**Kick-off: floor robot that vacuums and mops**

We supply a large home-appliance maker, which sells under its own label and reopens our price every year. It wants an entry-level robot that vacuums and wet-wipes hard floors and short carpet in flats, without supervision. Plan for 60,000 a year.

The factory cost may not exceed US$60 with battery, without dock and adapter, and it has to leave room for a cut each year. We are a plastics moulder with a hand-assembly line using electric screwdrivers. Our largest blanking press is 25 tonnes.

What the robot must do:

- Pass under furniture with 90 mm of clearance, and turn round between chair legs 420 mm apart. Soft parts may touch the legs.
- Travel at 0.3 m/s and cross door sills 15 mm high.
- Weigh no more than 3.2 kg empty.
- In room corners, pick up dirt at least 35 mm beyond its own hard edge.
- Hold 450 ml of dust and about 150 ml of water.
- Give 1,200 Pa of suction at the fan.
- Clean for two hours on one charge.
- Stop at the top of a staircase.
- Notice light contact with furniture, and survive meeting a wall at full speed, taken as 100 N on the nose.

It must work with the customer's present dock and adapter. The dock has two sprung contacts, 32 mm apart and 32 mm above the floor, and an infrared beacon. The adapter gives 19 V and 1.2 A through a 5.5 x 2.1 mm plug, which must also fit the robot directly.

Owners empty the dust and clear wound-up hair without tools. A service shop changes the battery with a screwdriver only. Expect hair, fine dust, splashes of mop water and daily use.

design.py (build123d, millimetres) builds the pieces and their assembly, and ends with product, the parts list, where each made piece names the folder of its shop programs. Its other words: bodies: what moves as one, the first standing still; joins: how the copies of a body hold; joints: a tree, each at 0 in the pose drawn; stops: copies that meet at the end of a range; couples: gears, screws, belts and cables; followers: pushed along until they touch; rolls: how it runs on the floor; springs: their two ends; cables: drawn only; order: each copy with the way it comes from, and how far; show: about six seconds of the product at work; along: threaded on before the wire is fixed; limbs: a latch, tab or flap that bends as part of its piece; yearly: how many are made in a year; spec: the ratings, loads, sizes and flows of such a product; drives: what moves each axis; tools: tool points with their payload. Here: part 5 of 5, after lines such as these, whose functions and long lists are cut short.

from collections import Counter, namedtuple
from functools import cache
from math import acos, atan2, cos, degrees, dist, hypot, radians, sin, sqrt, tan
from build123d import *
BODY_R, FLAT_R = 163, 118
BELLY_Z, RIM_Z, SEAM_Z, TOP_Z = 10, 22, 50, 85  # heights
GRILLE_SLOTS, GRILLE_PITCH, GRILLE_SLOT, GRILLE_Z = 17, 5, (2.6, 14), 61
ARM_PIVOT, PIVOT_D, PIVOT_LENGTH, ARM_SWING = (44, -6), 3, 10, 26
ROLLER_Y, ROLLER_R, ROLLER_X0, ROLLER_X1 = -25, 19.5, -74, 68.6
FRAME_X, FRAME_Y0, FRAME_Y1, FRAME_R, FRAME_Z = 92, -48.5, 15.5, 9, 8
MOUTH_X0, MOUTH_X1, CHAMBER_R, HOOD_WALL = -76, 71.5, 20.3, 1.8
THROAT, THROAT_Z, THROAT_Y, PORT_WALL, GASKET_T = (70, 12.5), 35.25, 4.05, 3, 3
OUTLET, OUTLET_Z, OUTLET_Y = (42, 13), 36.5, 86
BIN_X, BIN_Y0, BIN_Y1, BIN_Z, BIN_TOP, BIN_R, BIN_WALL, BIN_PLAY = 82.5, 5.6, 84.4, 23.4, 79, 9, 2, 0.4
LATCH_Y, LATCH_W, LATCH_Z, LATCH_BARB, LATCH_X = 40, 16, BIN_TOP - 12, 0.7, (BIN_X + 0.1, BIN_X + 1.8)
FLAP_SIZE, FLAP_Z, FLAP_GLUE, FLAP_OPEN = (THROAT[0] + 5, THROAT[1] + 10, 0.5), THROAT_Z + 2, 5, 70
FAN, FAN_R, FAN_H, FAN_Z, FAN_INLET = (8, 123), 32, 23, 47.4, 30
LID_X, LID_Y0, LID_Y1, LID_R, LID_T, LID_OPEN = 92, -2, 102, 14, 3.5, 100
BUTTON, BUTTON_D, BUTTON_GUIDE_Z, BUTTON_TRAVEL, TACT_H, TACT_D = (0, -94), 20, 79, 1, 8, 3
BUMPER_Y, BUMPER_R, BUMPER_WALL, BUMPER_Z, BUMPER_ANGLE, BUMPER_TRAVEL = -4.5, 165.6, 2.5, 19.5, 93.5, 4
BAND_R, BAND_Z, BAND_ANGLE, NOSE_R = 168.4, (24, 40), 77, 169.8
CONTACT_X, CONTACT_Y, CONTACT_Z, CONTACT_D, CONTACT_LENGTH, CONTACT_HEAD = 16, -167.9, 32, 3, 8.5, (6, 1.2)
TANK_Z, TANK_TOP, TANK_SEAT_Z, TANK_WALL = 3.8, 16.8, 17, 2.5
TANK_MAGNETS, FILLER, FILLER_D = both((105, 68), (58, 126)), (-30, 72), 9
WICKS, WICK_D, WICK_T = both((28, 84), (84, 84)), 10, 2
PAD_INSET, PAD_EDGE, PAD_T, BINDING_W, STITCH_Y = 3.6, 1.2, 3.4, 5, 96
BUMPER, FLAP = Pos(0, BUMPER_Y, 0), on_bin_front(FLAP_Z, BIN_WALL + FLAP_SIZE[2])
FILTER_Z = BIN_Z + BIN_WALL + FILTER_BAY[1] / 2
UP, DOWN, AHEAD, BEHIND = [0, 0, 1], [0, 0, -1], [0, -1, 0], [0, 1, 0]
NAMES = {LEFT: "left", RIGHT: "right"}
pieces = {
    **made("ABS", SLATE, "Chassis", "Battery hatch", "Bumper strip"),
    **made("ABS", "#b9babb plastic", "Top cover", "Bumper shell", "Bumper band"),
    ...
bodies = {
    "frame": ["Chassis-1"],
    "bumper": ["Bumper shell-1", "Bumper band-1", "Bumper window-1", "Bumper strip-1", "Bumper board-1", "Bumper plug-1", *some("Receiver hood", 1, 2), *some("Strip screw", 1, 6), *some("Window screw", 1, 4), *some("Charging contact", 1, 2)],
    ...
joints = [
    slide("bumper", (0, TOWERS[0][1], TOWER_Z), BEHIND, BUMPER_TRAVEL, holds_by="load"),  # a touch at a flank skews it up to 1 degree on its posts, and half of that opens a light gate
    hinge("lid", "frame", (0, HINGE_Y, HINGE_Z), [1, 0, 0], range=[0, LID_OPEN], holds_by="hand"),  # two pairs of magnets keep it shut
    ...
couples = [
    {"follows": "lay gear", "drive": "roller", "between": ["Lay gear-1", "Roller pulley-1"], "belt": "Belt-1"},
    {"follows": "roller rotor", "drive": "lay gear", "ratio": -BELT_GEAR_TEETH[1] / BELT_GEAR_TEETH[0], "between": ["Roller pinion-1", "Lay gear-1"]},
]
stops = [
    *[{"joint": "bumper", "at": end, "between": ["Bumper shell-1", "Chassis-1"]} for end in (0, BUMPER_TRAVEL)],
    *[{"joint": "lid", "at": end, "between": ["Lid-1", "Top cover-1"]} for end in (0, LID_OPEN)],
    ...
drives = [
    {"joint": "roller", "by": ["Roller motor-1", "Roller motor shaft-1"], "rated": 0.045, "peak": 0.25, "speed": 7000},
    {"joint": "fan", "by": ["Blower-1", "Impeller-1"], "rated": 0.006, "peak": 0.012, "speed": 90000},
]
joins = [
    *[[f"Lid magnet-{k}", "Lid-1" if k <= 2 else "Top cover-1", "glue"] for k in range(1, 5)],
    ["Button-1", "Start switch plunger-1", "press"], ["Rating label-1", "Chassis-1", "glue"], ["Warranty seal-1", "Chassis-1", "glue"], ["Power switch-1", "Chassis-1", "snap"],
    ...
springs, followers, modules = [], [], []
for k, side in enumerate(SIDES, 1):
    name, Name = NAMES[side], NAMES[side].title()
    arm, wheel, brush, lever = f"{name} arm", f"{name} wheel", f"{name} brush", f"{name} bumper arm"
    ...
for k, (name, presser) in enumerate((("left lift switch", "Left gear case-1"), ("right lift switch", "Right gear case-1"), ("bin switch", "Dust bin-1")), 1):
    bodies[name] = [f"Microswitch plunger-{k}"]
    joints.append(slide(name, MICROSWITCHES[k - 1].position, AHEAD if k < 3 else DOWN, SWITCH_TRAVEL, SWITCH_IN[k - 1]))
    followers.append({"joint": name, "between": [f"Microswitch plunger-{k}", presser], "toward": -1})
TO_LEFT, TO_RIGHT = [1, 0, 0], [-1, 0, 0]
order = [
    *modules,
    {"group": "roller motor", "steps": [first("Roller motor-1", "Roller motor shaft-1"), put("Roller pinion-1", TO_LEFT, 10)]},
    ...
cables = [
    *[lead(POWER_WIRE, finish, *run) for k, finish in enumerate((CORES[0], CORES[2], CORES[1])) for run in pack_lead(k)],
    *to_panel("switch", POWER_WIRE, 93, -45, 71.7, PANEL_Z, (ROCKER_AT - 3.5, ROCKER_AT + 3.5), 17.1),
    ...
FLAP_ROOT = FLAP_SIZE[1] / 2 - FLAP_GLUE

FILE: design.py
product = {
    "name": "Robot vacuum and mop",
    "yearly": 60000,
    "pieces": pieces, "bodies": bodies, "joins": joins, "joints": joints, "stops": stops, "couples": couples, "followers": followers,
    "springs": springs, "drives": drives, "cables": cables, "order": order,
    "limbs": [{"name": "flap", "of": "Inlet flap-1", "box": [[-FLAP_SIZE[0], -FLAP_SIZE[1], -1], [FLAP_SIZE[0], FLAP_ROOT, 1]],
               "at": list((FLAP * Pos(0, FLAP_ROOT, 0)).position), "axis": TO_LEFT, "range": [0, FLAP_OPEN]}],
    "tools": [{"on": "Dust bin-1", "at": [0, LATCH_Y, THROAT_Z], "payload_kg": 0.2}, {"on": "Tank tray-1", "at": [0, STITCH_Y, BELLY_Z], "payload_kg": 0.15}],  # dust and water
    "rolls": {"along": AHEAD, "wheels": [["left wheel", "Tyre-1"], ["right wheel", "Tyre-2"], ["caster roller", "Caster black half-1", "Caster white half-1"]]},
    "show": [
        {"move": {"button": BUTTON_TRAVEL}, "seconds": 0.2},
        {"move": {"button": 0}, "seconds": 0.2},
        {"move": {"roll": 300, "left brush": -720, "right brush": 720, "roller": 1440, "fan": 3600}, "seconds": 2.2, "steady": True},
        {"move": {"bumper": BUMPER_TRAVEL}, "seconds": 0.3},
        {"move": {"roll": 150, "bumper": 0, "caster": 180}, "seconds": 1},
        {"move": {"left arm": ARM_SWING, "right arm": ARM_SWING}, "seconds": 0.5},
        {"move": {"left arm": 0, "right arm": 0}, "seconds": 0.5},
        {"move": {"lid": LID_OPEN}, "seconds": 0.8},
        {"move": {"bin": 65}, "seconds": 0.8},
    ],
    "spec": {
        "size": [None, None, TOP_Z], "volts": 14.8, "watts": 19, "run_hours": 2,
        "grams": 2800,
        "loads": [
            {"on": "Bumper band-1", "newtons": 100, "way": BEHIND, "at": [0, BUMPER_Y - NOSE_R, CONTACT_Z]},  # a wall, met at full speed
            *[{"joint": f"{name} wheel", "newton_metres": 0.48} for name in NAMES.values()],
        ],
        "flows": [
            {"of": "air", "bar": 0.012, "in": [0, ROLLER_Y + CHAMBER_R - 0.4, FRAME_Z + 3], "out": [0, THROAT_Y - 6, THROAT_Z], "bore": 0.8},  # past the blades' tips
            {"of": "air", "bar": 0.012, "in": [0, THROAT_Y - 6, THROAT_Z], "out": [0, 55, FILTER_Z], "open": {"flap": FLAP_OPEN}, "bore": 10},
            {"of": "air", "bar": 0.012, "in": [FAN[0], BIN_Y1, OUTLET_Z], "out": [*FAN, FAN_Z], "bore": 10},
            {"of": "air", "bar": 0.012, "in": [*FAN, FAN_Z], "out": [0, BODY_R - 1, GRILLE_Z], "bore": 2},  # one of the grille's slots
            {"of": "water", "bar": 0, "in": [*FILLER, TANK_Z + 4], "out": [*WICKS[0], TANK_Z + 1.8], "bore": 1},
        ],
    },
}
